Distribution centres must put a printed, RFID-encoded address label on every pallet as it leaves the line. By hand, labels are missed or crooked. They need a pallet label printer-applicator that stands beside the conveyor, prints each label on demand and presses it onto the load's side or leading face.

An integrator buys it, fits it to one customer's line, connects its signals and supplies the guarding with a light curtain. Label height and position differ from site to site, so both must be adjustable there, and the unit must roll to another line. It works two shifts in a dry, dusty warehouse. It is a mid-priced product: cost matters, but a stopped line costs more.

The maker is a small machinery builder with sheet-metal, machining, welding and assembly shops. Local suppliers offer castings, mouldings, extrusions, printed parts, coatings and circuit boards.

| Need | Target or limit |
|---|---|
| Volume | 60 a year |
| Labels | 100 x 150 to 125 x 150 mm, liner to 127 mm wide |
| Rolls | 76.2 mm core, to 300 mm diameter, 80 N |
| Printing | 203 dpi, 250 mm/s or faster, UHF encoding |
| Load's near side | 100 mm in front of the stand |
| Leading-face label | middle at least 300 mm in from that side |
| Label's middle above floor | 800 to 1,400 mm, set by one person without power, 50 N hand force at most |
| Force on the load | 40 to 150 N; the applicator must bear 100 N |
| Print, apply and return | 5 s at most |
| Floor space at rest | 1,700 mm along the conveyor, 1,000 mm across |
| Height, at any setting | 2,000 mm at most |
| Mass | 130 kg at most |
| Stability | stands at 10° tilt |
| Supplies | 115 or 230 V, 310 W; air at 6 bar |
| Signals | 8-pin M12, Ethernet, two-channel light curtain |

---

All sizes are in mm. x runs from the stand toward the conveyor, y along it.

**What the pallet asks for**

The stand's front castor reaches x 800, so the load's side passes at x 900. A leading-face label needs its middle at x 1,200 or more, and the mechanism must then clear the load's path. The cases that size parts are 100 N on the pad, an 80 N roll, and the head's weight hanging in front of its column. I allow 78 kg for everything that moves up and down, a full roll included.

**1. Lay the printer on its back**

With level reels the web stands on edge, and the label leaves the peel edge upright, as the pallet needs it. An upright printer delivers a flat label, which must be tipped as well as carried. Lying down, every turn of the label is about a vertical axis.

**2. Reach by swinging, not by sliding**

A straight ram for the leading face needs about 490 of stroke from the peel edge, and as much housing behind it, where the print engine is. An arm folds away along a fixed beam instead.

- The elbow is at (630, 803). For a leading face the arm must swing at least 82°, or the load's near corner can meet the arm while the pad gives. At 82° an arm of length L reaches x = 630 + L cos 8°, so anything under 576 misses the target. I use 645, which also puts the folded pad 3 from the peel bar.
- The side label goes on at about 17° of swing.
- The arm is 25 x 30 milled 6061 with pockets underneath. At the outer pocket 110 N x 380 / 2,675 mm³ gives 16 MPa.

**3. Drive the swing with air**

A geared motor at the elbow would need a large reducer and would be back-driven by every pallet. A 25 bore cylinder yields.

- It gives 295 N at 6 bar and pushes 240 from the elbow. The lever is shortest at 90°: 295 x 0.143 = 42 N m, or 65 N at the pad. At 70 % of that, 45 N is left. At the side position it is about 110 N.
- The 340 stroke covers pin distances of 492 to 832; the swing uses 498 to 831.
- A shock absorber and solid collar stop the arm at home; the cylinder's cushion is the far stop.
- Two 6004 bearings, 59 between centres, carry the elbow in one bore.

**4. Hold any pad angle**

The pad must be square at the peel edge, on the side and on the leading face. A two-position air actuator can't do that, so a servo of 1.5 N m rated and 4 N m peak turns it. The pad's inertia is about 0.007 kg m²; reaching 180°/s in 0.1 s takes 0.2 N m. Pressed centrally, the pad puts no torque on the wrist.

Four springs (1.6 N/mm each) give 26 N at rest and 128 N after 16 of travel, so the cylinder alone doesn't bottom them. They absorb (26 + 128) / 2 x 0.016 = 1.2 J. Their guides are loose, so the pad tilts onto a leaning load.

**5. Raise the head with a screw**

A counterweight would add 78 kg to a 124 kg machine and break the mass limit. A motor is wasted on a height that is set once per job. A Tr20 x 4 screw locks itself, and hanging from a thrust bearing it carries the head in tension.

- Weight plus guide friction is about 1,420 N. At 9 mean radius and 13° that takes 3 N m, or 24 N on the 125 crank.
- The 80 x 80 x 5 column sees 78 x 9.81 x 0.455 = 348 N m, or 10 MPa.
- Acetal gibs wrap the edges of a black-anodised guide bar, which runs without grease in the dust.

**6. Stand on three castors**

A four-castor rectangle resists a push better, but rocks on an uneven floor until it is levelled at each move. The T can't rock. Its 100 x 50 x 5 tube puts about 19 kg below a height of 165, where it helps against tipping.

That isn't enough by itself. With the head at the top and the castors turned inward, the centre of mass is only 191 inside the nearest tipping line, and a level push of about 155 N at 1.5 m would topple the stand. The usual test is a fifth of the weight, 243 N. So three feet of 12 plate are welded to the base, 8 clear of the floor: one 300 to either side of the front castor, and one behind the column, 140 behind the rear castors' line. They put the tipping line 365 out, and leaning onto a foot uses up 31 of that: 1,216 N x 0.334 / 1.5 = 271 N, to be tested.

**7. Keep the web taut through stops and starts**

- Supply and rewind axes are 321 apart, so discs of 350 and 280 clear by 6.
- A sprung dancer lifts the supply brake when the web pulls. A second one stores liner while the rewind starts.
- If the liner is half the web's thickness, a 300 roll leaves about 220 of liner: 3.5 N x 0.11 = 0.39 N m. The motor gives 0.43 N m through its 24:60 belt, a tenth more on an assumed liner, so a full roll has to be run. A one-way bearing holds the reel between labels.

**8. One plate, one box**

A 12 thick 6061 plate carries engine, reels, beam and cylinder, so its holes set their positions. The control box hangs under it. The mains terminals sit near the rear cover, away from the valves; the safety relay switches only 24 V. One wrapped bundle follows the beam and loops over the elbow. The pad's leads rise on the wrist's axis, so turning doesn't pull them.

**Making 60 a year**

No tooling pays at this volume.

- Stand and yoke: sawn tube and laser-cut S235, welded, powder coated. Faces that set alignment are milled or tapped after welding.
- Box, cover and drive guard: laser-cut 5052, folded where needed.
- Levers and cylinder bracket: laser-cut 6061; the levers are anodised.
- Arm, elbow block, gibs and pad face: milled.
- Hubs, shafts, collars and rollers: turned.
- Beam: stock slot profile, so the beam and its stop plate can be shifted to trim the pad at the peel bar.
- Bought: print engine, cylinder, servo, valves, screw, bearings, castors, sensors, safety relay and power supply. The controller board is made to order.

**Assembly and service**

1. Weld and coat base, column, yoke and box.
2. Bolt on column and guide; hang the carriage with its screw; add gibs, top plate and crank.
3. On the bench, fit beam, elbow, reel spindles, rewind drive and levers to the plate; equip the box and screw it underneath.
4. Hoist the head onto the yoke; lower in the engine; add hubs, rollers and a label roll, and thread the web.
5. Fit the cylinder, then the arm with its wrist and pad; add button station and lamp; lay tubes and cables.
6. Set the pad at the peel edge, then pressures and throttles.

A floor hatch reaches the valves and the rear cover the terminals. Each reel opens with half a turn of one thumb screw.

**Check against the brief**

| Target | Verdict |
|---|---|
| 60 a year | met: no dedicated tooling |
| Labels, rolls | sizes met: pad 160 x 130, disc 350; 80 N met: at most 80 x 100 x 6 / (314 x 9) = 17 MPa in the disc; grip on 100 wide labels to be tested, as they leave one row of suction holes open |
| Printing | met: 203 dpi, 305 mm/s, UHF |
| Side at 100 | met, at about 17° |
| Leading label 300 in | met: 369 at 82°, 375 at 90° |
| Height 800 to 1,400 | met: 690 to 1,570; position is set by rolling the stand |
| Crank force 50 N | to be tested; 24 N worked out |
| 40 to 150 N; bear 100 N | met at rest: 45 N at the weakest angle, about 110 N at the side position, with 16 MPa in the arm; peak on landing to be tested |
| 5 s cycle | to be tested: 0.5 print + 1.3 out + 1.7 home = 3.5 s plus encoding and contact |
| Floor space | met: about 1,480 x 955, rear foot included |
| Height 2,000 | met: 1,739 with the head at the top |
| Mass 130 kg | not shown yet: 124 kg estimated without a label roll, 6 under; to be weighed |
| 10° tilt | to be tested; estimated just above 10° on the castors alone, about 17° with the feet |
| 310 W, air at 6 bar | air met; power open until measured: 200 W engine + up to 108 W at 24 V, with the supply's own losses on top, would be about 327 W at 85 % efficiency. So while the engine prints, the controller holds the wrist servo to 1 A of its 2 A peak: 200 + 84 / 0.85 = 299 W, only 11 under. That leaves the servo about 2 N m, and turning the pad takes 0.2 |
| Signals | met: 8-pin M12 socket, which also takes the curtain's two channels, and Ethernet socket |
| Two shifts | not shown: at 110 N the pad springs' 1 mm wire sees about 800 MPa; its fatigue life must be worked out, or the wire made thicker |
| Mid-priced | not costed; parts and shop hours must be priced before release |

One risk is left in the user's hands: the feet are sized for a push on a standing machine, so the head must still be cranked down before the stand is wheeled. This stays open: the column needs a warning plate, which isn't in the model yet.

Trade-offs, with what stays open:

- The full lift takes 220 turns of the crank.
- The feet clear the floor by 8, so the stand can't be wheeled over a higher sill; the buyer must check the route.
- The arm has no guard of its own and relies on the line's light curtain, whose distance needs the arm's measured stopping time.
- For a leading-face label the load must stop within a window of about 90 along the conveyor; can the buyer's line do that?
- The control box is cooled through open slots, which let dust in: filter mats must be added, and the box's heat checked with them.
- At 110 N, a contact more than 36 off the pad's middle overpowers the wrist servo. The edge takes 110 x 0.08 = 8.8 N m, so the servo must be stronger or the push kept under 50 N.

design.py (build123d, millimetres) builds the pieces and their assembly, and ends with product, the parts list, where each made piece names the folder of its shop programs. Its other words: bodies: what moves as one, the first standing still; joins: how the copies of a body hold; joints: a tree, each at 0 in the pose drawn; flexible: thin and springy; stops: copies that meet at the end of a range; loops: pins that close a linkage; couples: gears, screws, belts and cables; followers: pushed along until they touch; springs: their two ends; cables: drawn only; order: each copy with the way it comes from, and how far; show: about six seconds of the product at work; comes_out: pulls right out; prop: only held or worked on; bends: pressed aside as the other moves; in_place: wound, tied or threaded where it sits; yearly: how many are made in a year; spec: the ratings, loads, sizes and flows of such a product; drives: what moves each axis; tools: tool points with their payload; unit: two parts of one bought reducer or screw. Part 1 of 5:

FILE: design.py
"""Pallet label printer-applicator: T stand with a crank lift, labelling head, fixed beam, swing arm and turning pad."""

import math

from build123d import *


PITCH = {3: 0.5, 4: 0.7, 5: 0.8, 6: 1, 8: 1.25, 9.73: 0.907, 10: 1.5, 12: 1.75, 14: 1.5, 16: 2}  # 9.73 is G1/8, M14 is fine
CLEAR = {3: 3.4, 4: 4.5, 5: 5.5, 6: 6.6, 8: 9, 10: 11, 12: 13}
G18 = 9.73
SLIP = 0.03  # comes off a shaft that is pushed into a reamed or bored seat
TIGHT = 0.02  # comes off a seat that a bearing is pressed into
EDGE_BREAK = 0.3
BUSH_OVER = 0.04  # a sintered bush is r7 outside, for a reamed H7 seat
REEL_SEATS, ELBOW_SEAT, WRIST_BORE = (32 - TIGHT, 28 - TIGHT), 42 - TIGHT, 32 - TIGHT  # 6201 or CSK12 and 6001, 6004 and 6002 bearings, N7
UP, DOWN, FRONT, BACK, RIGHT, LEFT = (0, 0, 1), (0, 0, -1), (1, 0, 0), (-1, 0, 0), (0, 1, 0), (0, -1, 0)


def grid(xs, ys):
    return [(x, y) for x in xs for y in ys]


def ring(d, count, start=0):
    return [polar(d / 2, start + 360 * k / count) for k in range(count)]


def shifted(points, to):
    return [(x + to[0], y + to[1]) for x, y in points]


def polar(r, angle):
    return r * math.cos(math.radians(angle)), r * math.sin(math.radians(angle))


def spot(frame, x, y=0, z=0):
    return tuple((frame * Pos(x, y, z)).position)


# Base
TUBE_W, TUBE_H, TUBE_WALL, TUBE_R = 100, 50, 5, 8
CROSS_L, LEG_L = 1100, 710
CASTOR_IN, CASTOR_PAD, CASTOR_PAD_T = 40, 70, 12
BASE_Z = 112
CASTORS = [(0, -CROSS_L / 2 + CASTOR_IN), (0, CROSS_L / 2 - CASTOR_IN), (TUBE_W / 2 + LEG_L - CASTOR_IN, 0)]
CASTOR_TRAIL = [75, 90, 235]
TIP_FRONT, TIP_REAR, TIP_W, TIP_T, TIP_GAP = 265, 105, 30, 12, 8  # anti-tip feet: reach from the tubes, width, thickness and clearance to the floor

# Column and lift
COLUMN_X, COLUMN, COLUMN_WALL, COLUMN_R = 45, 80, 5, 8
SEAT_L, SEAT_W, SEAT_T, FOOT_T = 170, 130, 15, 12
FOOT_BOLTS = grid((-62, 62), (-24, 24))
SEAT_Z = BASE_Z + TUBE_H
COLUMN_Z = SEAT_Z + SEAT_T + FOOT_T
CAP_T, TOP_Z, TOP_T, TOP_W = 10, 1520, 15, 90
COLUMN_L = TOP_Z - CAP_T - COLUMN_Z
CAP_BOLTS = grid((-15, 15), (-15, 15))
GUIDE_X, GUIDE_W, GUIDE_T, GUIDE_Z = COLUMN_X + COLUMN / 2, 120, 12, 350
GUIDE_BOLTS = grid((-22, 22), [TOP_Z - 25 - 125 * k for k in range(9)])  # y, z
SCREW_X, SCREW_D, SCREW_LEAD, JOURNAL, BUSH_D = 140, 20, 4, 15, 19
BUSH_L, BUSH_FLANGE, SCREW_PLAY = 16, (23, 2), 1  # the upper bush's flange takes the screw's thrust when the carriage is cranked onto its lower stop
STEP_Z, STEP_H, STEP_L, STEP_W, STEP_BOLT_Y = 360, 30, 60, 70, 24  # block that steadies the screw's foot
COLLAR_Z, COLLAR_D, COLLAR_H, CROSS_PIN = TOP_Z + TOP_T + 9, 30, 14, 6
CRANK_Z, CRANK_R, CRANK_H, CRANK_ANGLE = COLLAR_Z + COLLAR_H, 125, 28, 200
LAMP_AT, LAMP_OUT, LAMP_D, LAMP_TIER, LAMP_BOLT = (40, -COLUMN / 2, 1200), (-30, -115), 70, 50, 20
LAMP_LEAD_AT = (COLUMN_X, 800)  # x, z where the lamp's cable enters the column

# Carriage and yoke
GIB_T, GIB_Y, KEEPER_T = 22, 43, 8
GIB_EDGE_PLAY, GIB_FACE_PLAY = 0.1, 0.2  # the first is set in the screw holes; the head's overhang takes up the second
CARRIAGE_X, CARRIAGE_T, CARRIAGE_W, CARRIAGE_Z, CARRIAGE_H = GUIDE_X + GUIDE_T + 4, 10, 190, 570, 250
GIB_W, GIB_BOLT_Y, GIB_BOLTS = CARRIAGE_W / 2 - GIB_Y, 78, (-110, -82, 82, 110)
LOCK_AT, LOCK_STUD = (-38, 795), 50  # y, z; the knob stands out beyond the lead screw
LIFT = [STEP_Z + STEP_H - CARRIAGE_Z, TOP_Z - CARRIAGE_Z - CARRIAGE_H]
RIB_Y, RIB_T, RIB_Z = 45, 10, (580, 685, 765)
SHELF_Z, SHELF_T, NUT_D, NUT_FLOAT, NUT_BOLTS = 700, 12, 32, 2, ring(45, 4, 45)
YOKE_X, YOKE_W, YOKE_H, YOKE_Z, YOKE_WALL, YOKE_R = 170, 50, 80, 726, 3, 6
CHEEK_T, CHEEK_H, CHEEK_L, CHEEK_BOLTS = 15, 88, 290, (275, 355, 435)
CHEEK_X = YOKE_X - 5
STATION_AT, STATION_SIZE, STATION_BOLTS = (180, 330, 760), (75, 180, 120), grid((-60, 60), (-45, -12))
HANGER_T, HANGER_H, HANGER_Z, HANGER_BOLTS = 3, 90, 675, [(235, 705), (235, 745)]  # x, z

# Head
PLATE_Z, PLATE_T = 780, 12
PLATE_X, PLATE_Y = (200, 740), (-390, 255)
UNDER = PLATE_Z - PLATE_T
BOX_X, BOX_Y, BOX_Z, SHEET, FLANGE = (310, 730), (-270, 215), 465, 1.5, 20
CHEEK_Y = (BOX_Y[0] - 5 - CHEEK_T / 2, BOX_Y[1] + 5 + CHEEK_T / 2)
YOKE_L = CHEEK_Y[1] - CHEEK_Y[0] - CHEEK_T
HEAD_BOLTS = grid(CHEEK_BOLTS, CHEEK_Y)
BOX_BOLTS = grid((BOX_X[0] + 30, 480, BOX_X[1] - 30), (BOX_Y[0] + 12, BOX_Y[1] - 12))
COVER_BOLTS = grid((BOX_Y[0] + 12, BOX_Y[1] - 12), (BOX_Z + 25, BOX_Z + 140, BOX_Z + 255))  # y, z
VALVES_AT, VALVE_BOLTS = (-192, 650), grid((-30, 30), (-32.5, 32.5))  # y, z on the front wall
CLEANER_AT, CLEANER_BOLT, CLEANER_DEEP, VENT_D = (-222, 535), 40, 40, 14  # y, z on the front wall; it lets the valves' exhaust out through the floor
RAIL_AT, RAIL_BOLT = (385, -186), 58  # on the floor just inside the cover, away from the valves
RAIL_UNITS = {  # place along the rail, size, and the rows of terminals with their marks
    "Terminal block": (-42, (72, 18.6, 42), {27: "L1 N1 PE1", 12: "L2 N2 PE2", -12: "L3 N3 PE3", -27: "L4 N4 PE4"}),
    "Contactor": (-9, (58, 45, 60), {-21: "1 3 5 21 A1", 21: "2 4 6 22 A2"}),
    "Safety relay": (33, (99, 22.5, 114), {-42: "S11 S12 S21 S22", -27: "S34 S32 S42 Y32", 27: "24 23 A2 A1", 42: "14 34 33 13"}),
}
HATCH_X, HATCH_Y, HATCH_LAP = (470, 660), (-240, 185), 16  # opening in the floor, under the valves
HATCH_BOLTS = grid((HATCH_X[0] - HATCH_LAP / 2, HATCH_X[1] + HATCH_LAP / 2), (HATCH_Y[0], sum(HATCH_Y) / 2, HATCH_Y[1]))
DUMP_AT, DUMP_BOLT = (125, 645), 34
SUPPLY_UNIT_AT = (530, 598)  # x, z on the left wall
MOTOR_LEAD_AT, REEL_LEAD_AT = (660, 700), (345, 660)  # x, z on the left wall
INLET_AT, AIR_AT, EARTH_AT = (370, 540), (620, 510), (420, 500)  # x, z on the right wall
BOND_AT, COVER_BOND_AT, HATCH_BOND_AT, PLATE_BOND_AT = (345, 490), (165, 490), (490, 165), (400, 178)  # earth leads from the right wall to cover, hatch and plate
SOCKETS_AT = [(460, 540), (500, 540)]  # conveyor and print data
GLANDS_AT = [(345, 640), (385, 640)]  # lamp and button station
FILTER_AT, FILTER_BOLT, BOWL_D = (700, 10), 25, 36
BOARD_AT, BOARD_SIZE, BOARD_T, BOARD_RISE = (380, -8), (110, 210), 1.6, 8
BOARD_BOLTS = grid((-50, 50), (-100, 0, 100))
PLUGS = {"supply": (-25, -96), "wrist": (3, -96), "motor": (27, -96), "air": (46, -66), "valves": (46, -30), "conveyor": (46, 46), "lamp": (46, 76),
         "engine": (-46, 72), "arm": (-46, 35), "beam": (-46, 15), "station": (-46, -14), "reels": (-46, -36)}
GUARD_X, GUARD_Z, GUARD_KNEE, GUARD_BOLTS = (470, 735), (654, 707), -326, (575, 715)
GUARD_T = 2  # stiff enough to be tumbled
OPENING_X, OPENING_Y = (412, 700), (-115, 105)  # takes the print engine
ENGINE_BOLTS = grid((403, 728), (-122, 112))
ENGINE_X, ENGINE_Y, ENGINE_FACE, ENGINE_DEEP = (395, 736), (-130, 120), 6, 230
LID_X, LID_Y, LID_H = (462, 690), (-125, 115), 235
PLATEN_AT, PLATEN_D, PEEL_AT, PEEL_D, LINER_AT, LINER_D = (706, 45), 18, (714, 72), 6, (718, -25), 20
THROTTLES_AT, THROTTLE_NECK, THROTTLE_H = [(358, 27 * k) for k in range(-2, 3)], 20, 38
THROTTLE_PORTS = [(6, -6), (6, 6), (-7, 0)]  # in, out and gauge, all underneath
GAUGES_AT = [(328, y) for _, y in THROTTLES_AT]
BUNDLE_AT, BUNDLE_D, CLIP_OFF, BULKHEADS_AT = (348, 152), 22, 19, [(322, 176), (322, 128)]
JET_AT, JET_D, JET_BORE, JET_L, JET_BLOCK, JET_BOLT, JET_HOLES = (750, 62), 10, 6, 180, (20, 40, 20), 13, (80, 104, 128, 152)
JET_Z, JET_FEED_Z, JET_NOZZLE, JET_HOSE_HOLE = 754, 747, 1.5, 10

# Reels; heights are from the head plate's top
SUPPLY_AT, SUPPLY_D, REWIND_AT, REWIND_D, DISC_T, TOP_DISC_T = (220, -345), 350, (540, -322), 280, 3, 5
HOUSING_D, HOUSING_FLANGE, HOUSING_Z, HOUSING_BOLTS = 44, 66, (-18, 50), ring(55, 4, 45)
SPINDLE_D, SPINDLE_Z, SPINDLE_FLAT, SET_SCREW_Z = 16, (-40, 85), 7, 70
SPINDLE_SEAT = 12.01  # 12 m5; the CSK12 holds the rewind by this fit alone
HUB_D, DRUM_D, DRUM_Z, HUB_TOP, DISC_BOLTS = 75, 100, (2, 23), 122, ring(88, 3)  # the hub takes a 76.2 label core
COUNT_RING, COUNT_HOLES, COUNT_HOLE = 82, 6, (10, 6)  # holes under the drum; few pulses a label mean a full roll
STEM_D, STEM_H, STEM_WASHER, STEM_THREAD = 45, 126, (28, 3), 22
CLAMP_D, CLAMP_H, CLAMP_BORE, CLAMP_BOLTS, THUMB_Z, THUMB_ANGLE = 70, 20, STEM_D + 0.4, ring(58, 3, 60), 12, 135  # the top disc slides down onto a roll of any width from 100
ROLL_D, CORE_D, CORE_L, WEB_W, WEB_T = 92, 76.2, 128, 127, 0.3
WEB_Z = DRUM_Z[1] + DISC_T
LEAF_Z, LEAF_SLOT, LEAF_SINK = 112, 10, 5  # two bowed leaves in each hub grip the core with 22 N each
LEAF_W, LEAF_T, LEAF_R, LEAF_FOOT, LEAF_RAMP = 9.5, 0.6, 3, 7, 34
LEAF_RUN = (-3 * LEAF_FOOT, LEAF_FOOT + 2 * LEAF_RAMP + 3)  # the slot, down from the leaf's screw
LEAF_RISE = math.sqrt(CORE_D ** 2 - LEAF_W ** 2) / 2 - HUB_D / 2 + LEAF_SINK - LEAF_T
CLIP_GROOVE = 11.5  # DIN 471 for 12
PULLEY_Z, MOTOR_POST, MOTOR_PLATE_T = -38, 30, 2.5
MOTOR_POSTS = grid((-18, 24), (-22, 36))
ROLLER_D, BIG_ROLLER_D, ROLLER_L, PIN_D, PIN_L, ROLLER_PLAY, ROLLER_WASHER, ROLLER_CAP = 25, 50, 217, 16, 221, 0.5, 3, 2
BIG_ROLLER_AT, FEED_ROLLER_AT, LINER_ROLLER_AT, BIG_CAP_D = (410, -199), (668, -170), (676, -246), 48

# Three levers under the reel discs share their bush, pivot and spring post; each spring pulls with 17 N
DANCER_Z, DANCER_T, DANCER_W, TAIL_W, DANCER_PIN, DANCER_BUSH = 1.5, 8, 28, 14, 12, (18, 20)
DANCER_SPRING_D, DANCER_WIRE, DANCER_SPRING_Z, TAIL_SLEEVE, STOP_HEAD = 9, 1, 14.5, (6, 10), 10
# The shoe brakes the supply reel with 2 N m until the web pulls with 4 to 5 N and the dancer's horn lifts it.
# Behind the point where the brake comes on, the dancer still takes up 70 to 110 of web; a full roll overruns by 50.
BRAKE_ANGLE, BRAKE_W, BRAKE_L, BRAKE_HOOK, SHOE, SHOE_LEVER, BRAKE_LIFT = -60, 16, 95, (104, -72), (30, 6), 30, 5
DANCER_ROLLER, DANCER_SWING, HORN_L, HORN_GAP = (159, -36), (-18, 15), 28, 1
DANCER_TAIL, HORN_ANGLE = (0, -HORN_L), BRAKE_ANGLE + 180
# The outrigger holds the liner at 3.5 N and stores 65 of it; when its finger falls back over the switch, the rewind runs.
OUTRIGGER_AT, OUTRIGGER_ROLLER, OUTRIGGER_SWING = (600, -372), (90, -75), (-12, 10)
FINGER_L, FINGER_ON, TAIL_L, TAIL_ANGLE = 60, -7, 37, 75

# Beam and elbow
BEAM_X, BEAM_W, BEAM_H, BEAM_Y, BEAM_GRID = 544, 80, 40, (128, 843), 20
SLOT_W, SLOT_LIP, SLOT_DEEP, CORE_BORE = 8.2, 4.3, 12.5, 6.8  # T slot 8 on the 40 grid
BEAM_BOLTS = grid((BEAM_X - BEAM_GRID, BEAM_X + BEAM_GRID), (150, 240))
BEAM_Z = PLATE_Z + BEAM_H / 2
ELBOW_W, ELBOW_H, ELBOW_T, ELBOW_OUT = 80, 80, 15, 86
ELBOW_AT = (BEAM_X + ELBOW_OUT, BEAM_Y[1] - ELBOW_W / 2)  # at home the pad lies 3 from the peel bar and 1 behind the label; the beam's slot nuts and the stop collar set it
ELBOW_BOLTS = grid((-ELBOW_OUT - BEAM_GRID, -ELBOW_OUT + BEAM_GRID), (-25, 25))
ELBOW_TOP = PLATE_Z + BEAM_H + ELBOW_T
ELBOW_THROAT, ELBOW_LIP, ELBOW_SPAN, ELBOW_GROOVE = 36, 3, 74, (44.5, 1.85)  # down to the upper bearing and to the DIN 472 circlip under the lower
SHAFT_HEAD_D, SHAFT_HEAD_H, PILOT_D, PILOT_H, ARM_BOLTS = 50, 35, 20, 6, ring(36, 4, 45)
END_H, END_T, END_CLIP_Z, END_HOLES = 125, 10, 860, grid((-25, 25), [92])
STOP_Y, STOP_H, STOP_T, STOP_BOLTS, STOP_Z = (233, 370), 115, 10, (275, 345), PLATE_Z + 2
SHOCK_Y, SHOCK_Z, SHOCK_STROKE, SHOCK_SPARE, SHOCK_CAP, STOP_COLLAR = 348, 878, 10, 1, 8, (18, 18)  # the arm meets the collar 1 before the stroke ends
HOME_SENSOR_Y, HOME_SENSOR_GAP = 258, 2.5
BEAM_CLIPS, WRAP_L, WRAP_PITCH, WRAP_GAP = (420, 710), 352, 32, 6

# Arm and cylinder
SWING, SWING_MOST = 72, 90  # degrees from home, as drawn and at most
ARM_Z, ARM_L, ARM_W, ARM_H, ROOT_D, WRIST_D = ELBOW_TOP + SHAFT_HEAD_H, 645, 25, 30, 56, 54
ROD_PIN, ROD_BOSS, ARM_POCKETS, POCKET_W, POCKET_DEEP = 240, 32, ((45, 215), (265, 455)), 15, 20
ARM_CLIPS, VENTURI_AT, VENTURI_BOLT = (100, 390), 515, 30
PIVOT_AT, CYLINDER_Z, CYLINDER_STROKE, EYE_WIDE = (202, 308), 857, 340, 16
CYLINDER_BACK = 76 + CYLINDER_STROKE  # ISO 6432, 25 bore: rear pivot to shoulder
CYLINDER_SHUT = CYLINDER_BACK + 76  # to the middle of the rod end
REED_X = (318, 346)  # from the rear pivot; the piston passes the switch at 72 degrees of swing
BRACKET_X, BRACKET_Y, BRACKET_T, BRACKET_BOLTS = (186, 265), (180, 335), 12, grid((215, 250), (193, 218, 243))
POST_D, POST_H = 22, CYLINDER_Z - EYE_WIDE / 2 - PLATE_Z - BRACKET_T

# Wrist and pad; the pad faces +y in the wrist's frame, and the wrist's pieces are measured down from the arm's top
PAD_TURN, PAD_TURN_RANGE = 18, (-180, 20)  # from the arm's direction
WRIST_SEAT, WRIST_RING, ADAPTER_H, ACTUATOR_D, ACTUATOR_H = 28, 6, 14, 52, 46
ACTUATOR_BOLTS, ACTUATOR_PLUG, TANG_W, WRIST_END = ring(42, 4, 45), -22, 6, -9
LEAD_CLIP_D, LEAD_CLIP_OFF = 12, 14  # on the actuator; from here the pad's leads rise on the axis
WRIST_HEAD_D, LEVER_Z, LEVER_T, LEVER_BOLTS, LEVER_PILOT = 40, 40, 12, ring(28, 3, 270), 12
PAD_W, PAD_H, PAD_Z = 160, 130, 0
CARRIER_Y, CARRIER_T, CARRIER_SIZE = 30, 6, (80, 116)
CARRIER_BOLTS = grid((-14, 14), [ARM_H - LEVER_Z - LEVER_T / 2 - PAD_Z])
PAD_GAP, BACK_T, FACE_T = 28, 10, 8
GASKET_T, GASKET_GAP, SHIM_D = 1.5, 1, 10  # washers at the screws squeeze the foam by a third
BACK_Y = CARRIER_Y + CARRIER_T + PAD_GAP
FACE_Y = BACK_Y + BACK_T + GASKET_GAP + FACE_T
# The guides are loose in the carrier, so the pad tilts onto a leaning load and can't jam; cones centre it again.
# Its springs give 26 to 128 N, more than the cylinder's 108, and take 1.2 J, the whole of the arm's swing, before the buffers.
PAD_GUIDES, GUIDE_L, GUIDE_HOLE, CONE_D, PAD_SPRING_D, PAD_WIRE = grid((-33, 33), (-45, 45)), 40, 7.2, 11, 11, 1
BUFFERS, BUFFER_D, BUFFER_H = grid((-28, 28), [0]), 12, 12
PAD_GIVE, CONE_L = PAD_GAP - BUFFER_H, GUIDE_L - PAD_GAP - CARRIER_T
CONTACT_SIZE, CONTACT_BOLTS, CONTACT_PIN_AT, CONTACT_PIN_L = (8, 40), grid([0], (12, 32)), (0, -5), 20  # a pin in the pad's middle passes the switch's end, and trips it after 2
FACE_BOLTS, PORT_AT = grid((-70, 0, 70), (-36, 36)), (58, 48)
SUCTION_ROWS, SUCTION_HOLES, GROOVE_W, GROOVE_DEEP = [24 * k for k in range(-2, 3)], [14.5 * k for k in range(-4, 5)], 6, 3
EYE_PLATE_T, EYE_PLATE_BOLTS, PHOTOCELL_AT, PHOTOCELL_BOLT = 2, (-40, -12), (-70, BACK_Y - 18), 10

# Frames of the moving links, as drawn
ARM = Location((*ELBOW_AT, ARM_Z), SWING - 90)
WRIST = ARM * Location((ARM_L, 0, 0), PAD_TURN)
BRAKE = Location((*SUPPLY_AT, PLATE_Z + DANCER_Z), BRAKE_ANGLE) * Pos(-SHOE_LEVER, -DRUM_D / 2 - SHOE[1] - BRAKE_W / 2)
DANCER = Pos(spot(BRAKE, BRAKE_L + HORN_L, (BRAKE_W + TAIL_W) / 2 + HORN_GAP))
OUTRIGGER = Pos(*OUTRIGGER_AT, PLATE_Z + DANCER_Z)
LEVERS = [DANCER, BRAKE, OUTRIGGER]
REELS = [Pos(*SUPPLY_AT, PLATE_Z), Pos(*REWIND_AT, PLATE_Z)]

ROD_AT = spot(ARM, ROD_PIN)[:2]
CYLINDER_L = math.dist(PIVOT_AT, ROD_AT)
CYLINDER = Location((*PIVOT_AT, CYLINDER_Z), math.degrees(math.atan2(ROD_AT[1] - PIVOT_AT[1], ROD_AT[0] - PIVOT_AT[0])))
DANCER_ROLLER_AT, OUTER_ROLLER_AT = spot(DANCER, *DANCER_ROLLER)[:2], spot(OUTRIGGER, *OUTRIGGER_ROLLER)[:2]
PIVOTS_AT = [spot(lever, 0)[:2] for lever in LEVERS]
POSTS = [DANCER * Pos(*DANCER_TAIL), BRAKE * Pos(*BRAKE_HOOK), OUTRIGGER * Pos(*polar(TAIL_L, TAIL_ANGLE))]
DANCER_SPRING_L = (POSTS[0].position - POSTS[1].position).length - TAIL_SLEEVE[0]
ANCHOR_AT = spot(POSTS[2], DANCER_SPRING_L + TAIL_SLEEVE[0] / 2 + 2)[:2]
# The dancer's horn and its long leg have a stop each; the outrigger has one, between finger and tail.
STOP_ANGLE = (TAIL_ANGLE + OUTRIGGER_SWING[0] - OUTRIGGER_SWING[1]) / 2
DANCER_STOPS = [spot(DANCER * Rot(0, 0, HORN_ANGLE + DANCER_SWING[0]), HORN_L - 2, -(TAIL_W + STOP_HEAD) / 2)[:2],
                spot(DANCER * Rot(0, 0, math.degrees(math.atan2(*DANCER_ROLLER[::-1])) + DANCER_SWING[1]), 45, (DANCER_W + STOP_HEAD) / 2)[:2],
                spot(OUTRIGGER, *polar((TAIL_W + STOP_HEAD) / 2 / math.sin(math.radians(STOP_ANGLE)), OUTRIGGER_SWING[1] + STOP_ANGLE))[:2]]
SWITCHES_AT = [spot(REELS[0], *polar(COUNT_RING / 2, 0))[:2], spot(OUTRIGGER, *polar(FINGER_L, FINGER_ON))[:2]]


def sites(way, level, points):
    """Places on a face that looks along way; the points give the two other coordinates, in x, y, z order."""
    k = [abs(v) for v in way].index(1)
    across = (0, 1, 0) if k == 0 else (1, 0, 0)
    return [Plane((*p[:k], level, *p[k:]), x_dir=across, z_dir=way).location for p in points]


LEAF_SITES = [Plane((0, side * (HUB_D / 2 - LEAF_SINK), LEAF_Z), x_dir=DOWN, z_dir=(0, side, 0)).location for side in (-1, 1)]
LOW, HIGH = (Align.CENTER, Align.CENTER, Align.MIN), (Align.CENTER, Align.CENTER, Align.MAX)


def drilled(places, d, depth):
    with Locations(*places):
        Cylinder(d / 2, depth, align=HIGH, mode=Mode.SUBTRACT)


def tapped(places, d, depth):
    """A blind thread, with the tap drill three pitches deeper."""
    drilled(places, d, depth)
    drilled(places, round(d - PITCH[d], 1), depth + 3 * PITCH[d])


def countersunk(places, d, depth):
    """Clearance for an ISO 10642 screw."""
    drilled(places, CLEAR[d], depth)
    with Locations(*places):
        Cone(d / 2, 1.12 * d, 0.62 * d, align=HIGH, mode=Mode.SUBTRACT)


def lead_in(places, d):
    with Locations(*places):
        Cone(d / 2, d / 2 + 0.5, 0.5, align=HIGH, mode=Mode.SUBTRACT)


def outline(points, plane=Plane.XY, radius=0):
    with BuildSketch(plane) as sketch:
        with BuildLine():
            Polyline(*points, close=True)
        make_face()
        if radius:
            fillet(sketch.vertices(), radius)
    return sketch.sketch


def turned(*steps):
    """Half section of a round piece, as (diameter, z)."""
    return outline([(d / 2, z) for d, z in steps], Plane.XZ)


def slab(xs, ys, radius, mode=Mode.ADD):
    """A rectangle between two x and two y, inside a sketch."""
    with Locations((sum(xs) / 2, sum(ys) / 2)):
        RectangleRounded(xs[1] - xs[0], ys[1] - ys[0], radius, mode=mode)


def limb(a, b, width):
    """A round-ended bar from a to b, inside a sketch."""
    with Locations(((a[0] + b[0]) / 2, (a[1] + b[1]) / 2)):
        SlotCenterToCenter(math.dist(a, b), width, rotation=math.degrees(math.atan2(b[1] - a[1], b[0] - a[0])))


def folded(points, thickness, plane):
    """Section of a sheet whose outside runs through the points and turns left, bent with an inside radius of one thickness."""
    with BuildSketch(plane) as sketch:
        with BuildLine():
            FilletPolyline(*points, radius=2 * thickness)
            ways = [(Vector(b) - Vector(a)).normalized() for a, b in zip(points, points[1:])]
            normals = [Vector(-w.Y, w.X) for w in ways]
            inner = [Vector(p) + (m + n) * (thickness / (1 + m.dot(n))) for p, m, n in zip(points, normals[:1] + normals, normals + normals[-1:])]
            FilletPolyline(*inner, radius=thickness)
            Line(points[0], inner[0])
            Line(points[-1], inner[-1])
        make_face()
    return sketch.sketch


def tube_section(w, h, wall, radius, plane):
    with BuildSketch(plane) as sketch:
        RectangleRounded(w, h, radius)
        RectangleRounded(w - 2 * wall, h - 2 * wall, radius - wall, mode=Mode.SUBTRACT)
    return sketch.sketch


# ---- Catalogue units

# Swivel castor
CASTOR_D = 75  # wheel diameter
CASTOR_W = 25  # tread width
CASTOR_H = 100  # height from the floor to the head's top
CASTOR_OFF = 30  # axle's distance from the swivel axis
CASTOR_HEAD = 44  # swivel head diameter
CASTOR_CUP = 5  # height of the head's fixed cup
CASTOR_T = 2.5  # sheet thickness of the fork
CASTOR_KING = 12  # diameter of the king pin
CASTOR_STEM = 12  # stem diameter
CASTOR_STEML = 25  # stem length above the head
CASTOR_HUB = 29  # room between the fork's legs, the hub's length
CASTOR_AXLE = 8  # axle diameter
CASTOR_REACH = 79.5  # farthest reach behind the swivel axis: the wheel or the pedal


def make_castor_head():
    down = (Align.CENTER, Align.CENTER, Align.MAX)
    with BuildPart() as head:
        Cylinder(CASTOR_HEAD / 2, CASTOR_CUP, align=down)
        fillet(head.edges().sort_by(Axis.Z)[-1], CASTOR_CUP * 0.5)
        Cylinder(CASTOR_KING / 2, CASTOR_CUP + CASTOR_T + 2.4, align=down)
        with Locations((0, 0, -CASTOR_CUP - CASTOR_T - 0.4)):
            Cylinder(CASTOR_KING / 2 + 2.5, 2, align=down)  # the king pin's riveted end, under the fork
        Cylinder(CASTOR_STEM / 2, CASTOR_STEML, align=(Align.CENTER, Align.CENTER, Align.MIN))
        chamfer(head.edges().sort_by(Axis.Z)[-1], 1)
    return head.part


def make_castor_fork():
    top = -CASTOR_CUP - 0.2
    axle = CASTOR_D / 2 - CASTOR_H
    with BuildPart() as fork:
        with BuildSketch(Plane.XY.offset(top)):
            Circle(CASTOR_HEAD / 2)
            Rectangle(CASTOR_HEAD * 0.7, CASTOR_HUB + 2 * CASTOR_T)
        extrude(amount=-CASTOR_T)
        for s in (-1, 1):  # the legs trail back to the axle
            with BuildSketch(Plane.XZ.offset(s * (CASTOR_HUB + CASTOR_T) / 2)):
                with Locations((0, top - CASTOR_T / 2)):
                    Rectangle(CASTOR_HEAD * 0.7, CASTOR_T)
                with Locations((CASTOR_OFF, axle)):
                    Circle(CASTOR_AXLE * 1.3)
                make_hull()
            extrude(amount=CASTOR_T / 2, both=True)
        with BuildSketch(Plane.XZ):  # brake pedal, released
            with Locations((CASTOR_OFF, axle)):
                Circle(CASTOR_D / 2 + 4.5)
                Circle(CASTOR_D / 2 + 2, mode=Mode.SUBTRACT)
                with Locations((0, CASTOR_D / 2)):
                    Rectangle(CASTOR_D * 0.54, CASTOR_D * 0.3, mode=Mode.INTERSECT)
            with Locations((CASTOR_REACH, axle + CASTOR_D * 0.42 + 1.5)):
                Rectangle(CASTOR_REACH - CASTOR_OFF - CASTOR_D * 0.25, 3, align=(Align.MAX, Align.MIN))
        extrude(amount=CASTOR_HUB / 2, both=True)
        with Locations(Location((CASTOR_OFF, 0, axle), (90, 0, 0))):
            Cylinder(CASTOR_AXLE / 2, CASTOR_HUB + 2 * CASTOR_T)
            Cylinder(CASTOR_AXLE * 0.85, CASTOR_HUB + 2 * CASTOR_T + CASTOR_AXLE * 0.8)  # axle heads
            Cylinder(CASTOR_AXLE * 0.85, CASTOR_HUB, mode=Mode.SUBTRACT)
            Cylinder(CASTOR_AXLE / 2, CASTOR_HUB)
        Cylinder(CASTOR_KING / 2 + 0.1, 2 * (CASTOR_CUP + CASTOR_T + 0.2), mode=Mode.SUBTRACT)
    return fork.part


def make_castor_wheel():
    with BuildPart() as wheel:
        with Locations(Location((CASTOR_OFF, 0, CASTOR_D / 2 - CASTOR_H), (90, 0, 0))):
            Cylinder(CASTOR_D / 2, CASTOR_W)
            fillet(wheel.edges().filter_by(GeomType.CIRCLE), CASTOR_W * 0.2)
            Cylinder(CASTOR_D * 0.37, CASTOR_W, mode=Mode.SUBTRACT)
            Cylinder(CASTOR_D * 0.37, CASTOR_W * 0.5)  # the wheel's web, set in from the tread
            Cylinder(CASTOR_AXLE * 1.15, CASTOR_HUB - 0.4)
            Cylinder(CASTOR_AXLE / 2 + 0.1, CASTOR_HUB, mode=Mode.SUBTRACT)
    return wheel.part


# Rod end
EYE_D = 10  # bore in the ball (H7)
EYE_TH = 10  # thread
EYE_B = 14  # ball width
EYE_C = 10.5  # eye width
EYE_HEAD = 26  # eye diameter
EYE_BALL = 19.05  # ball diameter
EYE_H = 43  # ball's centre to the end of the shank
EYE_TL = 20  # thread length
EYE_NECK = 15  # shank diameter
EYE_AF = 17  # hexagon across flats
EYE_HEX = 6.5  # hexagon length


def make_eye_body():
    with BuildPart() as body:
        with Locations(Location((0, 0, 0), (90, 0, 0))):
            Cylinder(EYE_HEAD / 2, EYE_C)
        fillet(body.edges().filter_by(GeomType.CIRCLE), EYE_C * 0.15)
        with Locations((0, 0, -EYE_H)):
            Cylinder(EYE_NECK / 2, EYE_H - EYE_BALL / 4 - EYE_HEAD / 4, align=(Align.CENTER, Align.CENTER, Align.MIN))
        with BuildSketch(Plane.XY.offset(-EYE_H)):
            RegularPolygon(EYE_AF / 2, 6, major_radius=False)
        extrude(amount=EYE_HEX)
        with Locations((0, 0, -EYE_H)):
            Cylinder(EYE_TH / 2, EYE_TL, align=(Align.CENTER, Align.CENTER, Align.MIN), mode=Mode.SUBTRACT)  # tapped
        with Locations(Location((0, EYE_C / 2, 0), (90, 0, 0)), Location((0, -EYE_C / 2, 0), (90, 0, 0))):
            Cylinder(EYE_BALL * 0.35 + EYE_HEAD * 0.15, EYE_C * 0.1, mode=Mode.SUBTRACT)  # the race lies a little below the eye's faces
        Sphere(EYE_BALL / 2 + 0.03, mode=Mode.SUBTRACT)
    return body.part


def make_eye_ball():
    with BuildPart() as ball:
        Sphere(EYE_BALL / 2)
        Box(EYE_BALL, EYE_B, EYE_BALL, mode=Mode.INTERSECT)
        with Locations(Location((0, 0, 0), (90, 0, 0))):
            Cylinder(EYE_D / 2, EYE_B, mode=Mode.SUBTRACT)
    return ball.part


# Thrust bearing
THRUST_BORE = 15  # bore of the shaft washer
THRUST_OD = 28  # outside diameter of the housing washer
THRUST_H = 9  # height
THRUST_HB = 16  # bore of the housing washer, clear of the shaft
THRUST_R = 0.3  # smallest corner radius of the washers
THRUST_BALL = 4.762  # ball diameter
THRUST_N = 12  # balls


def thrust_helper(bore, outside):
    with BuildPart() as washer:
        Cylinder(outside / 2, (THRUST_H - 0.55 * THRUST_BALL) / 2, align=(Align.CENTER, Align.CENTER, Align.MIN))
        Cylinder(bore / 2, THRUST_H, mode=Mode.SUBTRACT)
        fillet(washer.edges().filter_by(GeomType.CIRCLE).group_by(Axis.Z)[0], THRUST_R)
        with Locations((0, 0, THRUST_H / 2 + 0.02 * THRUST_BALL - 0.02)):
            Torus((THRUST_BORE + THRUST_OD) / 4, 0.52 * THRUST_BALL, mode=Mode.SUBTRACT)  # the groove that the balls run in
    return washer.part


def make_thrust_housing_washer():
    return thrust_helper(THRUST_HB, THRUST_OD)


def make_thrust_balls():
    with BuildPart() as balls:
        Cylinder((THRUST_BORE + THRUST_OD) / 4 + 0.58 * THRUST_BALL, 0.35 * THRUST_BALL)  # the cage
        Cylinder((THRUST_BORE + THRUST_OD) / 4 - 0.58 * THRUST_BALL, THRUST_H, mode=Mode.SUBTRACT)
        with PolarLocations((THRUST_BORE + THRUST_OD) / 4, THRUST_N):
            Sphere(THRUST_BALL / 2)
    return Pos(0, 0, THRUST_H / 2) * balls.part


def make_thrust_shaft_washer():
    return Location((0, 0, THRUST_H), (180, 0, 0)) * thrust_helper(THRUST_BORE, THRUST_OD - 0.2)


# Gear motor
MOTOR_D = 37  # gearbox diameter
MOTOR_GEARS = 22  # gearbox length
MOTOR_CAN = 34.5  # motor diameter
MOTOR_CAN_L = 30.8  # motor length behind the gearbox
MOTOR_OFF = 7  # shaft from the gearbox's middle
MOTOR_SHAFT = 6  # shaft diameter
MOTOR_FLAT = 5.5  # shaft over its flat
MOTOR_SHAFT_L = 21  # shaft's end from the front
MOTOR_FLAT_L = 12  # length of the flat
MOTOR_BOSS = 12  # boss round the shaft, diameter
MOTOR_BOSS_H = 6  # boss height
MOTOR_RING = 31  # circle of the six M3 threads, diameter


def make_motor_motor():
    end = -MOTOR_GEARS - MOTOR_CAN_L
    top = Align.CENTER, Align.CENTER, Align.MAX
    with BuildPart() as motor:
        with Locations((0, -MOTOR_OFF, 0)):
            Cylinder(MOTOR_D / 2, 3, align=top)  # front plate
            Cylinder(MOTOR_D / 2 - 0.3, MOTOR_GEARS, align=top)
            with Locations((0, 0, 1 - MOTOR_GEARS)):
                Cylinder(MOTOR_D / 2, 1, align=top)
            with Locations((0, 0, -MOTOR_GEARS)):
                Cylinder(MOTOR_CAN / 2, MOTOR_CAN_L, align=top)
            with PolarLocations(MOTOR_RING / 2, 6, 30):
                Cylinder(1.5, 6, mode=Mode.SUBTRACT)
        fillet(motor.edges().filter_by(GeomType.CIRCLE).group_by(Axis.Z)[0], 2)
        Cylinder(MOTOR_BOSS / 2, MOTOR_BOSS_H, align=(Align.CENTER, Align.CENTER, Align.MIN))
        Cylinder(MOTOR_SHAFT / 2 + 0.03, 2 * MOTOR_BOSS_H, mode=Mode.SUBTRACT)
        with Locations((0, -MOTOR_OFF, end)):
            Cylinder(5, 2.5, align=top)  # rear bearing
        with Locations((-11, -MOTOR_OFF, end), (11, -MOTOR_OFF, end)):
            Box(0.5, 3, 6, align=top)  # terminals
    return motor.part


def make_motor_shaft():
    with BuildPart() as shaft:
        with Locations((0, 0, -MOTOR_BOSS_H + 0.1)):
            Cylinder(MOTOR_SHAFT / 2, MOTOR_SHAFT_L + MOTOR_BOSS_H - 0.1, align=(Align.CENTER, Align.CENTER, Align.MIN))
        chamfer(shaft.edges().group_by(Axis.Z)[-1], 0.5)
        with Locations((0, MOTOR_FLAT - MOTOR_SHAFT / 2, MOTOR_SHAFT_L - MOTOR_FLAT_L)):
            Box(MOTOR_SHAFT, MOTOR_SHAFT, MOTOR_FLAT_L, align=(Align.CENTER, Align.MIN, Align.MIN), mode=Mode.SUBTRACT)
    return shaft.part


# Toothed belt
BELT_PITCH = 2  # tooth pitch
BELT_W = 6  # belt width
BELT_TEETH = 140  # teeth in the whole loop
BELT_BACK = 0.376  # back of the belt, outside the pitch line
BELT_PLD = 0.254  # land between the teeth, inside the pitch line
BELT_TOOTH = [[0.216, 0.706], [0.481, 0.471], [0.68, 0]]  # half a tooth's outline: along the belt from its middle, depth below the land
BELT_N1 = 24  # teeth of pulley 1
BELT_N2 = 60  # teeth of pulley 2
BELT_C = 97.325  # distance between the pulleys' axes


def belt_helper(s, h):
    # the point that lies s along the loop, clockwise from the top of pulley 1, and h outside the pitch line
    r1, r2 = BELT_N1 * BELT_PITCH / (2 * math.pi), BELT_N2 * BELT_PITCH / (2 * math.pi)
    a = math.asin((r1 - r2) / BELT_C)
    run = BELT_C * math.cos(a)
    if s < run:  # upper run
        return (r1 + h) * math.sin(a) + s * math.cos(a), (r1 + h) * math.cos(a) - s * math.sin(a)
    s -= run
    if s < r2 * (math.pi - 2 * a):  # round pulley 2
        t = math.pi / 2 - a - s / r2
        return BELT_C + (r2 + h) * math.cos(t), (r2 + h) * math.sin(t)
    s -= r2 * (math.pi - 2 * a)
    if s < run:  # lower run
        return BELT_C + (r2 + h) * math.sin(a) - s * math.cos(a), -(r2 + h) * math.cos(a) - s * math.sin(a)
    t = a - math.pi / 2 - (s - run) / r1  # round pulley 1
    return (r1 + h) * math.cos(t), (r1 + h) * math.sin(t)


def make_belt_belt():
    half = [(u, -BELT_PLD - depth) for u, depth in BELT_TOOTH]
    inside = [belt_helper((k + 0.5) * BELT_PITCH + u, h) for k in range(BELT_TEETH) for u, h in [(-u, h) for u, h in half[::-1]] + half]
    a = math.asin((BELT_N1 - BELT_N2) * BELT_PITCH / (2 * math.pi * BELT_C))
    r1, r2 = [n * BELT_PITCH / (2 * math.pi) + BELT_BACK for n in (BELT_N1, BELT_N2)]
    top1, top2 = (r1 * math.sin(a), r1 * math.cos(a)), (BELT_C + r2 * math.sin(a), r2 * math.cos(a))
    with BuildPart() as belt:
        with BuildLine(Plane.XY.offset(-BELT_W / 2)) as back:  # the smooth back
            Line(top1, top2)
            ThreePointArc(top2, (BELT_C + r2, 0), (top2[0], -top2[1]))
            Line((top2[0], -top2[1]), (top1[0], -top1[1]))
            ThreePointArc((top1[0], -top1[1]), (-r1, 0), top1)
        extrude(Face(back.wire(), [Wire.make_polygon([(x, y, -BELT_W / 2) for x, y in inside])]), amount=BELT_W, dir=(0, 0, 1))
    return belt.part


# Power supply
PSU_L = 129  # length
PSU_W = 97  # width
PSU_H = 30  # height
PSU_HOLES = [[-52.5, -38.5], [-52.5, 38.5], [52.5, -38.5], [52.5, 38.5]]  # threaded holes in the base, x and y
PSU_THREAD = 3  # their thread
PSU_SCREW_IN = 2  # how deep a screw may enter the base
PSU_ENDS = 7  # screw terminals
PSU_PITCH = 9.5  # terminals, centre to centre
PSU_STEP = 17  # length of the terminals' end
PSU_VENTS = [12, 10]  # ventilation holes along and across
PSU_VENT_X = -8.5  # middle of the ventilation holes


def make_psu_supply():
    edge = PSU_L / 2 - PSU_STEP  # the cover ends here, the terminals begin
    side = -PSU_W / 2 + 3 + PSU_ENDS * PSU_PITCH / 2  # middle of the terminals
    low = Align.CENTER, Align.CENTER, Align.MIN
    with BuildPart() as supply:
        with Locations((-PSU_STEP / 2, 0, 0)):
            Box(PSU_L - PSU_STEP, PSU_W, PSU_H, align=low)
        Box(PSU_L, PSU_W, 1.5, align=low)
        with Locations((edge + PSU_STEP / 2 - 1, side, 0)):
            Box(PSU_STEP - 2, PSU_ENDS * PSU_PITCH + 1.5, PSU_H - 13, align=low)
        with Locations(*[(edge + PSU_STEP / 2 - 1, side + (k - PSU_ENDS / 2) * PSU_PITCH, 0) for k in range(PSU_ENDS + 1)]):
            Box(PSU_STEP - 2, 1.5, PSU_H - 5, align=low)
        with Locations(*[(edge + PSU_STEP / 2, side + (k + 0.5 - PSU_ENDS / 2) * PSU_PITCH, PSU_H - 13) for k in range(PSU_ENDS)]):
            Cylinder(PSU_PITCH * 0.35, 2.5, align=low)  # terminal screws
        with Locations(*[(edge + PSU_STEP / 2, side + (k + 0.5 - PSU_ENDS / 2) * PSU_PITCH, PSU_H - 10.5) for k in range(PSU_ENDS)]):
            Box(PSU_PITCH * 0.6, 1, 1.6, mode=Mode.SUBTRACT)
        with Locations(Location((edge, PSU_W / 2 - 5, PSU_H / 2), (0, 90, 0))):
            Cylinder(2.5, 4, align=low)  # trims the output voltage
        with Locations((PSU_VENT_X, 0, PSU_H)):
            with GridLocations(8, 8, *PSU_VENTS):
                Cylinder(2.5, 2, mode=Mode.SUBTRACT)
        with Locations(*[(x, y, 0) for x, y in PSU_HOLES]):
            Cylinder(PSU_THREAD / 2, PSU_SCREW_IN, align=low, mode=Mode.SUBTRACT)
    return supply.part


def make_psu_terminal_cover():
    edge = PSU_L / 2 - PSU_STEP
    with BuildPart() as cover:
        with Locations((edge + 0.3, -PSU_W / 2 + 3 + PSU_ENDS * PSU_PITCH / 2, PSU_H - 0.5)):
            Box(PSU_STEP - 0.3, PSU_ENDS * PSU_PITCH + 1.5, 1.2, align=(Align.MIN, Align.CENTER, Align.MAX))
        with Locations((PSU_L / 2, -PSU_W / 2 + 3 + PSU_ENDS * PSU_PITCH / 2, PSU_H - 0.5)):
            Box(1.2, PSU_ENDS * PSU_PITCH + 1.5, 7, align=(Align.MAX, Align.CENTER, Align.MAX))
    return cover.part


# Mains inlet
INLET_H = 51.5  # overall height
INLET_CORE = 31  # flange width
INLET_T = 3  # flange thickness
INLET_CUT_W = 27.5  # cut-out width
INLET_CUT_H = 47.5  # cut-out height
INLET_CUT_R = 2  # largest corner radius of the cut-out
INLET_CLIPS = [-1, 1]  # sides with a snap, -1 and 1
INLET_PANEL = 1.5  # panel thickness
INLET_INLET_Y = -13.5  # middle of the inlet from the middle of the cut-out
INLET_FUSE_Y = [0.3]  # middle of the fuse drawer
INLET_SWITCH_Y = 14  # middle of the switch
INLET_TILT = 9  # the rocker's tilt to either side
INLET_BEHIND = 24  # depth of the body behind the panel's outside
INLET_TAB = 4.8  # tab width, 0.8 thick
INLET_TAB_L = 8  # tab length


def make_inlet_inlet():
    floor = INLET_T - 16.5  # the pins stand on it
    with BuildPart() as inlet:
        with BuildSketch():
            RectangleRounded(INLET_CORE, INLET_H, 2)
        extrude(amount=INLET_T)
        with BuildSketch():
            RectangleRounded(INLET_CUT_W - 0.4, INLET_CUT_H - 0.4, INLET_CUT_R + 0.3)
        extrude(amount=-INLET_BEHIND)
        with BuildSketch(Plane.XY.offset(INLET_T)):
            with Locations((0, INLET_INLET_Y)):
                Polygon((-12.3, -8.3), (12.3, -8.3), (12.3, 3.3), (7.3, 8.3), (-7.3, 8.3), (-12.3, 3.3), align=None)
        extrude(amount=-16.5, mode=Mode.SUBTRACT)
        with Locations((-7, INLET_INLET_Y - 2, floor - 0.5), (7, INLET_INLET_Y - 2, floor - 0.5), (0, INLET_INLET_Y + 2, floor - 0.5)):
            Box(2, 4, 15.5, align=(Align.CENTER, Align.CENTER, Align.MIN))
        with Locations((-7, INLET_INLET_Y - 2, -INLET_BEHIND), (7, INLET_INLET_Y - 2, -INLET_BEHIND), (0, INLET_INLET_Y + 2, -INLET_BEHIND), *[(x, INLET_SWITCH_Y + y, -INLET_BEHIND) for x in (-4, 4) for y in (-3.5, 3.5)]):
            Box(0.8, INLET_TAB, 2 * INLET_TAB_L)
        with Locations((0, INLET_SWITCH_Y, INLET_T)):
            Box(19.2, 13, 18, mode=Mode.SUBTRACT)  # the rocker's well
        for side in INLET_CLIPS:  # snaps that spring out behind the panel
            with BuildSketch(Plane.XZ):
                Polygon((side * (INLET_CUT_W / 2 - 0.5), -INLET_PANEL - 0.1), (side * (INLET_CUT_W / 2 + 1), -INLET_PANEL - 0.1), (side * (INLET_CUT_W / 2 - 0.5), -INLET_PANEL - 7), align=None)
            extrude(amount=4, both=True)
        for y in INLET_FUSE_Y:
            with BuildSketch(Plane.XY.offset(INLET_T)):
                with Locations((0, y)):
                    Rectangle(24, 8)
                    Rectangle(23, 7, mode=Mode.SUBTRACT)
                with Locations((0, y - 3)):
                    Rectangle(7, 2)  # notch to pull the drawer out
            extrude(amount=-1.5, mode=Mode.SUBTRACT)
    return inlet.part


def make_inlet_rocker():
    with BuildPart() as rocker:
        with BuildSketch(Plane.XZ):
            Polygon((-8.8, 3.2), (0, 1.8), (8.8, 3.2), (8.2, -3), (-8.2, -3), align=None)
        extrude(amount=6.3, both=True)
    return rocker.part.moved(Location((0, INLET_SWITCH_Y, INLET_T - 1), (0, -INLET_TILT, 0)))


# ---- Stand


def make_cross_tube():
    with BuildPart() as tube:
        extrude(tube_section(TUBE_W, TUBE_H, TUBE_WALL, TUBE_R, Plane.XZ), CROSS_L / 2, both=True)
        drilled(sites(DOWN, -TUBE_H / 2, CASTORS[:2]), 14, TUBE_WALL)
    return tube.part


def make_leg_tube():
    with BuildPart() as tube:
        extrude(tube_section(TUBE_W, TUBE_H, TUBE_WALL, TUBE_R, Plane.YZ), LEG_L)
        drilled(sites(DOWN, -TUBE_H / 2, [(LEG_L - CASTOR_IN, 0)]), 14, TUBE_WALL)
    return tube.part


def make_castor_pad():
    with BuildPart() as pad:
        with BuildSketch():
            RectangleRounded(CASTOR_PAD, CASTOR_PAD, 8)
            Circle(12 / 2, mode=Mode.SUBTRACT)  # M12 castor stem
        extrude(amount=CASTOR_PAD_T)
    return pad.part


def tip_foot(reach):
    """Lands when the stand is pushed; x runs out from the tube's side, and z = 0 is the floor."""
    low, high = BASE_Z + TUBE_R, BASE_Z + TUBE_H - TUBE_R
    with BuildPart() as foot:
        extrude(outline([(0, low), (reach - TIP_W, low), (reach - TIP_W, TIP_GAP), (reach, TIP_GAP), (reach, high), (0, high)], Plane.XZ, 3), TIP_T / 2, both=True)
    return foot.part


def make_front_foot():
    return tip_foot(TIP_FRONT)


def make_rear_foot():
    return tip_foot(TIP_REAR)


def make_column_seat():
    with BuildPart() as seat:
        with BuildSketch():
            RectangleRounded(SEAT_L, SEAT_W, 10)
        extrude(amount=SEAT_T)
        drilled(sites(UP, SEAT_T, FOOT_BOLTS), 10, SEAT_T)
    return seat.part


def make_column_foot():
    with BuildPart() as foot:
        with BuildSketch():
            RectangleRounded(SEAT_L, SEAT_W, 10)
            Circle(15, mode=Mode.SUBTRACT)  # vents the column
        extrude(amount=FOOT_T)
        drilled(sites(UP, FOOT_T, FOOT_BOLTS), CLEAR[10], FOOT_T)
    return foot.part


def make_column():
    lamp = (LAMP_AT[0] - COLUMN_X, LAMP_AT[2] - COLUMN_Z)
    with BuildPart() as column:
        extrude(tube_section(COLUMN, COLUMN, COLUMN_WALL, COLUMN_R, Plane.XY), COLUMN_L)
        drilled(sites(FRONT, COLUMN / 2, shifted(GUIDE_BOLTS, (0, -COLUMN_Z))), 5, COLUMN_WALL)
        drilled(sites(LEFT, -COLUMN / 2, shifted(grid([0], (-LAMP_BOLT, LAMP_BOLT)), lamp)), 5, COLUMN_WALL)
        drilled(sites(LEFT, -COLUMN / 2, [lamp]), 12, COLUMN_WALL)
        drilled(sites(RIGHT, COLUMN / 2, [(0, LAMP_LEAD_AT[1] - COLUMN_Z)]), 16, COLUMN_WALL)  # M16 x 1.5 gland
    return column.part


def make_column_cap():
    with BuildPart() as cap:
        with BuildSketch():
            RectangleRounded(COLUMN, COLUMN, COLUMN_R)
        extrude(amount=CAP_T)
        drilled(sites(UP, CAP_T, CAP_BOLTS), 8, CAP_T)
    return cap.part

def make_top_plate():
    seat, nose = sites(DOWN, 0, [(SCREW_X - COLUMN_X, 0)]), SCREW_X - COLUMN_X + 20
    with BuildPart() as plate:
        with BuildSketch() as plan:
            RectangleRounded(COLUMN, TOP_W, COLUMN_R)
            Polygon((0, -TOP_W / 2), (COLUMN / 2 + GUIDE_T, -TOP_W / 2), (nose, -16), (nose, 16), (COLUMN / 2 + GUIDE_T, TOP_W / 2), (0, TOP_W / 2), align=None)
            fillet([v for v in plan.vertices() if v.X > COLUMN / 2], 12)
        extrude(amount=TOP_T)
        drilled(seat, BUSH_D, TOP_T)
        lead_in(seat, BUSH_D)
        countersunk(sites(UP, TOP_T, CAP_BOLTS), 8, TOP_T)
    return plate.part


def make_guide_bar():
    with BuildPart() as bar:
        Box(GUIDE_T, GUIDE_W, TOP_Z - GUIDE_Z - 1, align=(Align.MIN, Align.CENTER, Align.MIN))
        countersunk(sites(FRONT, GUIDE_T, shifted(GUIDE_BOLTS, (0, -GUIDE_Z))), 5, GUIDE_T)
        drilled(sites(FRONT, GUIDE_T, grid((-STEP_BOLT_Y, STEP_BOLT_Y), [STEP_Z + STEP_H / 2 - GUIDE_Z])), 8, GUIDE_T)
    return bar.part


def make_screw_step():
    seat = sites(UP, STEP_H, [(SCREW_X - GUIDE_X - GUIDE_T, 0)])
    with BuildPart() as step:
        Box(STEP_L, STEP_W, STEP_H, align=(Align.MIN, Align.CENTER, Align.MIN))
        drilled(seat, BUSH_D, STEP_H)
        lead_in(seat, BUSH_D)
        drilled(sites(FRONT, STEP_L, grid((-STEP_BOLT_Y, STEP_BOLT_Y), [STEP_H / 2])), CLEAR[8], STEP_L)
    return step.part


def make_screw_collar():
    with BuildPart() as collar:
        revolve(turned((JOURNAL, 0.5), (JOURNAL + 1, 0), (COLLAR_D - 2, 0), (COLLAR_D, 1), (COLLAR_D, COLLAR_H - 1), (COLLAR_D - 2, COLLAR_H), (JOURNAL + 1, COLLAR_H), (JOURNAL, COLLAR_H - 0.5)), Axis.Z)
        drilled(sites(FRONT, COLLAR_D / 2, [(0, COLLAR_H / 2)]), CROSS_PIN, COLLAR_D)
    return collar.part


# ---- Carriage and yoke


def make_carriage_plate():
    with BuildPart() as plate:
        with BuildSketch():
            RectangleRounded(CARRIAGE_W, CARRIAGE_H, 8)
        extrude(amount=CARRIAGE_T)
        drilled(sites(UP, CARRIAGE_T, grid((-GIB_BOLT_Y, GIB_BOLT_Y), GIB_BOLTS)), CLEAR[8], CARRIAGE_T)
        drilled(sites(UP, CARRIAGE_T, [(LOCK_AT[0], LOCK_AT[1] - CARRIAGE_Z - CARRIAGE_H / 2)]), 8, CARRIAGE_T)
    return plate.part


def make_gib():
    """Wraps one edge of the guide bar; x runs out from its open side."""
    with BuildPart() as gib:
        Box(GIB_W, CARRIAGE_H, GIB_T, align=(Align.MIN, Align.CENTER, Align.MIN))
        with Locations((0, 0, GUIDE_X + GUIDE_T / 2 - CARRIAGE_X + GIB_T)):
            Box(2 * (GUIDE_W / 2 + GIB_EDGE_PLAY - GIB_Y), CARRIAGE_H, GUIDE_T + 2 * GIB_FACE_PLAY, mode=Mode.SUBTRACT)
        drilled(sites(UP, GIB_T, grid([GIB_BOLT_Y - GIB_Y], GIB_BOLTS)), 8.4, GIB_T)
    return gib.part


def make_gib_keeper():
    with BuildPart() as keeper:
        with BuildSketch():
            slab((0, GIB_W), (-CARRIAGE_H / 2, CARRIAGE_H / 2), 4)
        extrude(amount=KEEPER_T)
        drilled(sites(UP, KEEPER_T, grid([GIB_BOLT_Y - GIB_Y], GIB_BOLTS)), 8, KEEPER_T)
    return keeper.part


def make_yoke_rib():
    reach, (low, knee, high) = YOKE_X - CARRIAGE_X - CARRIAGE_T, RIB_Z
    with BuildPart() as rib:
        extrude(outline([(0, 0), (14, 0), (reach, knee - low), (reach, high - low), (0, high - low)], radius=2), RIB_T)
    return rib.part


def make_nut_shelf():
    with BuildPart() as shelf:
        with BuildSketch():
            slab((CARRIAGE_X + CARRIAGE_T - SCREW_X, YOKE_X - SCREW_X), (-RIB_Y, RIB_Y), 2)
            Circle((NUT_D + NUT_FLOAT) / 2, mode=Mode.SUBTRACT)
        extrude(amount=SHELF_T)
        drilled(sites(UP, SHELF_T, NUT_BOLTS), 6, SHELF_T)
    return shelf.part


def make_yoke_tube():
    with BuildPart() as tube:
        extrude(tube_section(YOKE_W, YOKE_H, YOKE_WALL, YOKE_R, Plane.XZ), YOKE_L / 2, both=True)
        drilled(sites(DOWN, -YOKE_H / 2, [(0, 0)]), 6.6, YOKE_WALL)  # vent
    return tube.part


def make_yoke_cheek(stock=0):
    """Its top edge is milled and tapped after welding, in line with the other cheek's; stock is what the blank has on it."""
    with BuildPart() as cheek:
        with BuildSketch() as side:
            Polygon((0, -CHEEK_H), (95, -CHEEK_H), (CHEEK_L, -30), (CHEEK_L, stock), (0, stock), align=None)
            fillet([v for v in side.vertices() if v.Y < 0], 3)
        extrude(amount=CHEEK_T)
        if not stock:
            tapped(sites(RIGHT, 0, grid([x - CHEEK_X for x in CHEEK_BOLTS], [CHEEK_T / 2])), 8, 16)
        drilled(sites(UP, CHEEK_T, shifted(HANGER_BOLTS, (-CHEEK_X, -UNDER))), 6, CHEEK_T)
    return cheek.part


def make_station_hanger():
    """Angle on the right cheek; its origin is the outer corner's lower end."""
    x, y = STATION_AT[0], CHEEK_Y[1] + CHEEK_T / 2
    with BuildPart() as hanger:
        extrude(folded([(0, 175), (0, 0), (72, 0)], HANGER_T, Plane.XY), HANGER_H, dir=UP)
        drilled(sites(RIGHT, HANGER_T, shifted(HANGER_BOLTS, (-x, -HANGER_Z))), CLEAR[6], HANGER_T)
        drilled(sites(FRONT, HANGER_T, shifted(STATION_BOLTS, (STATION_AT[1] - y, STATION_AT[2] - HANGER_Z))), CLEAR[4], HANGER_T)
    return hanger.part


# ---- Head; plate, box and guard share the machine's x and y

MOTOR_AT = (REWIND_AT[0] + BELT_C, REWIND_AT[1])
MOTOR_BOLTS = shifted(ring(MOTOR_RING, 3, 90), (0, MOTOR_OFF))
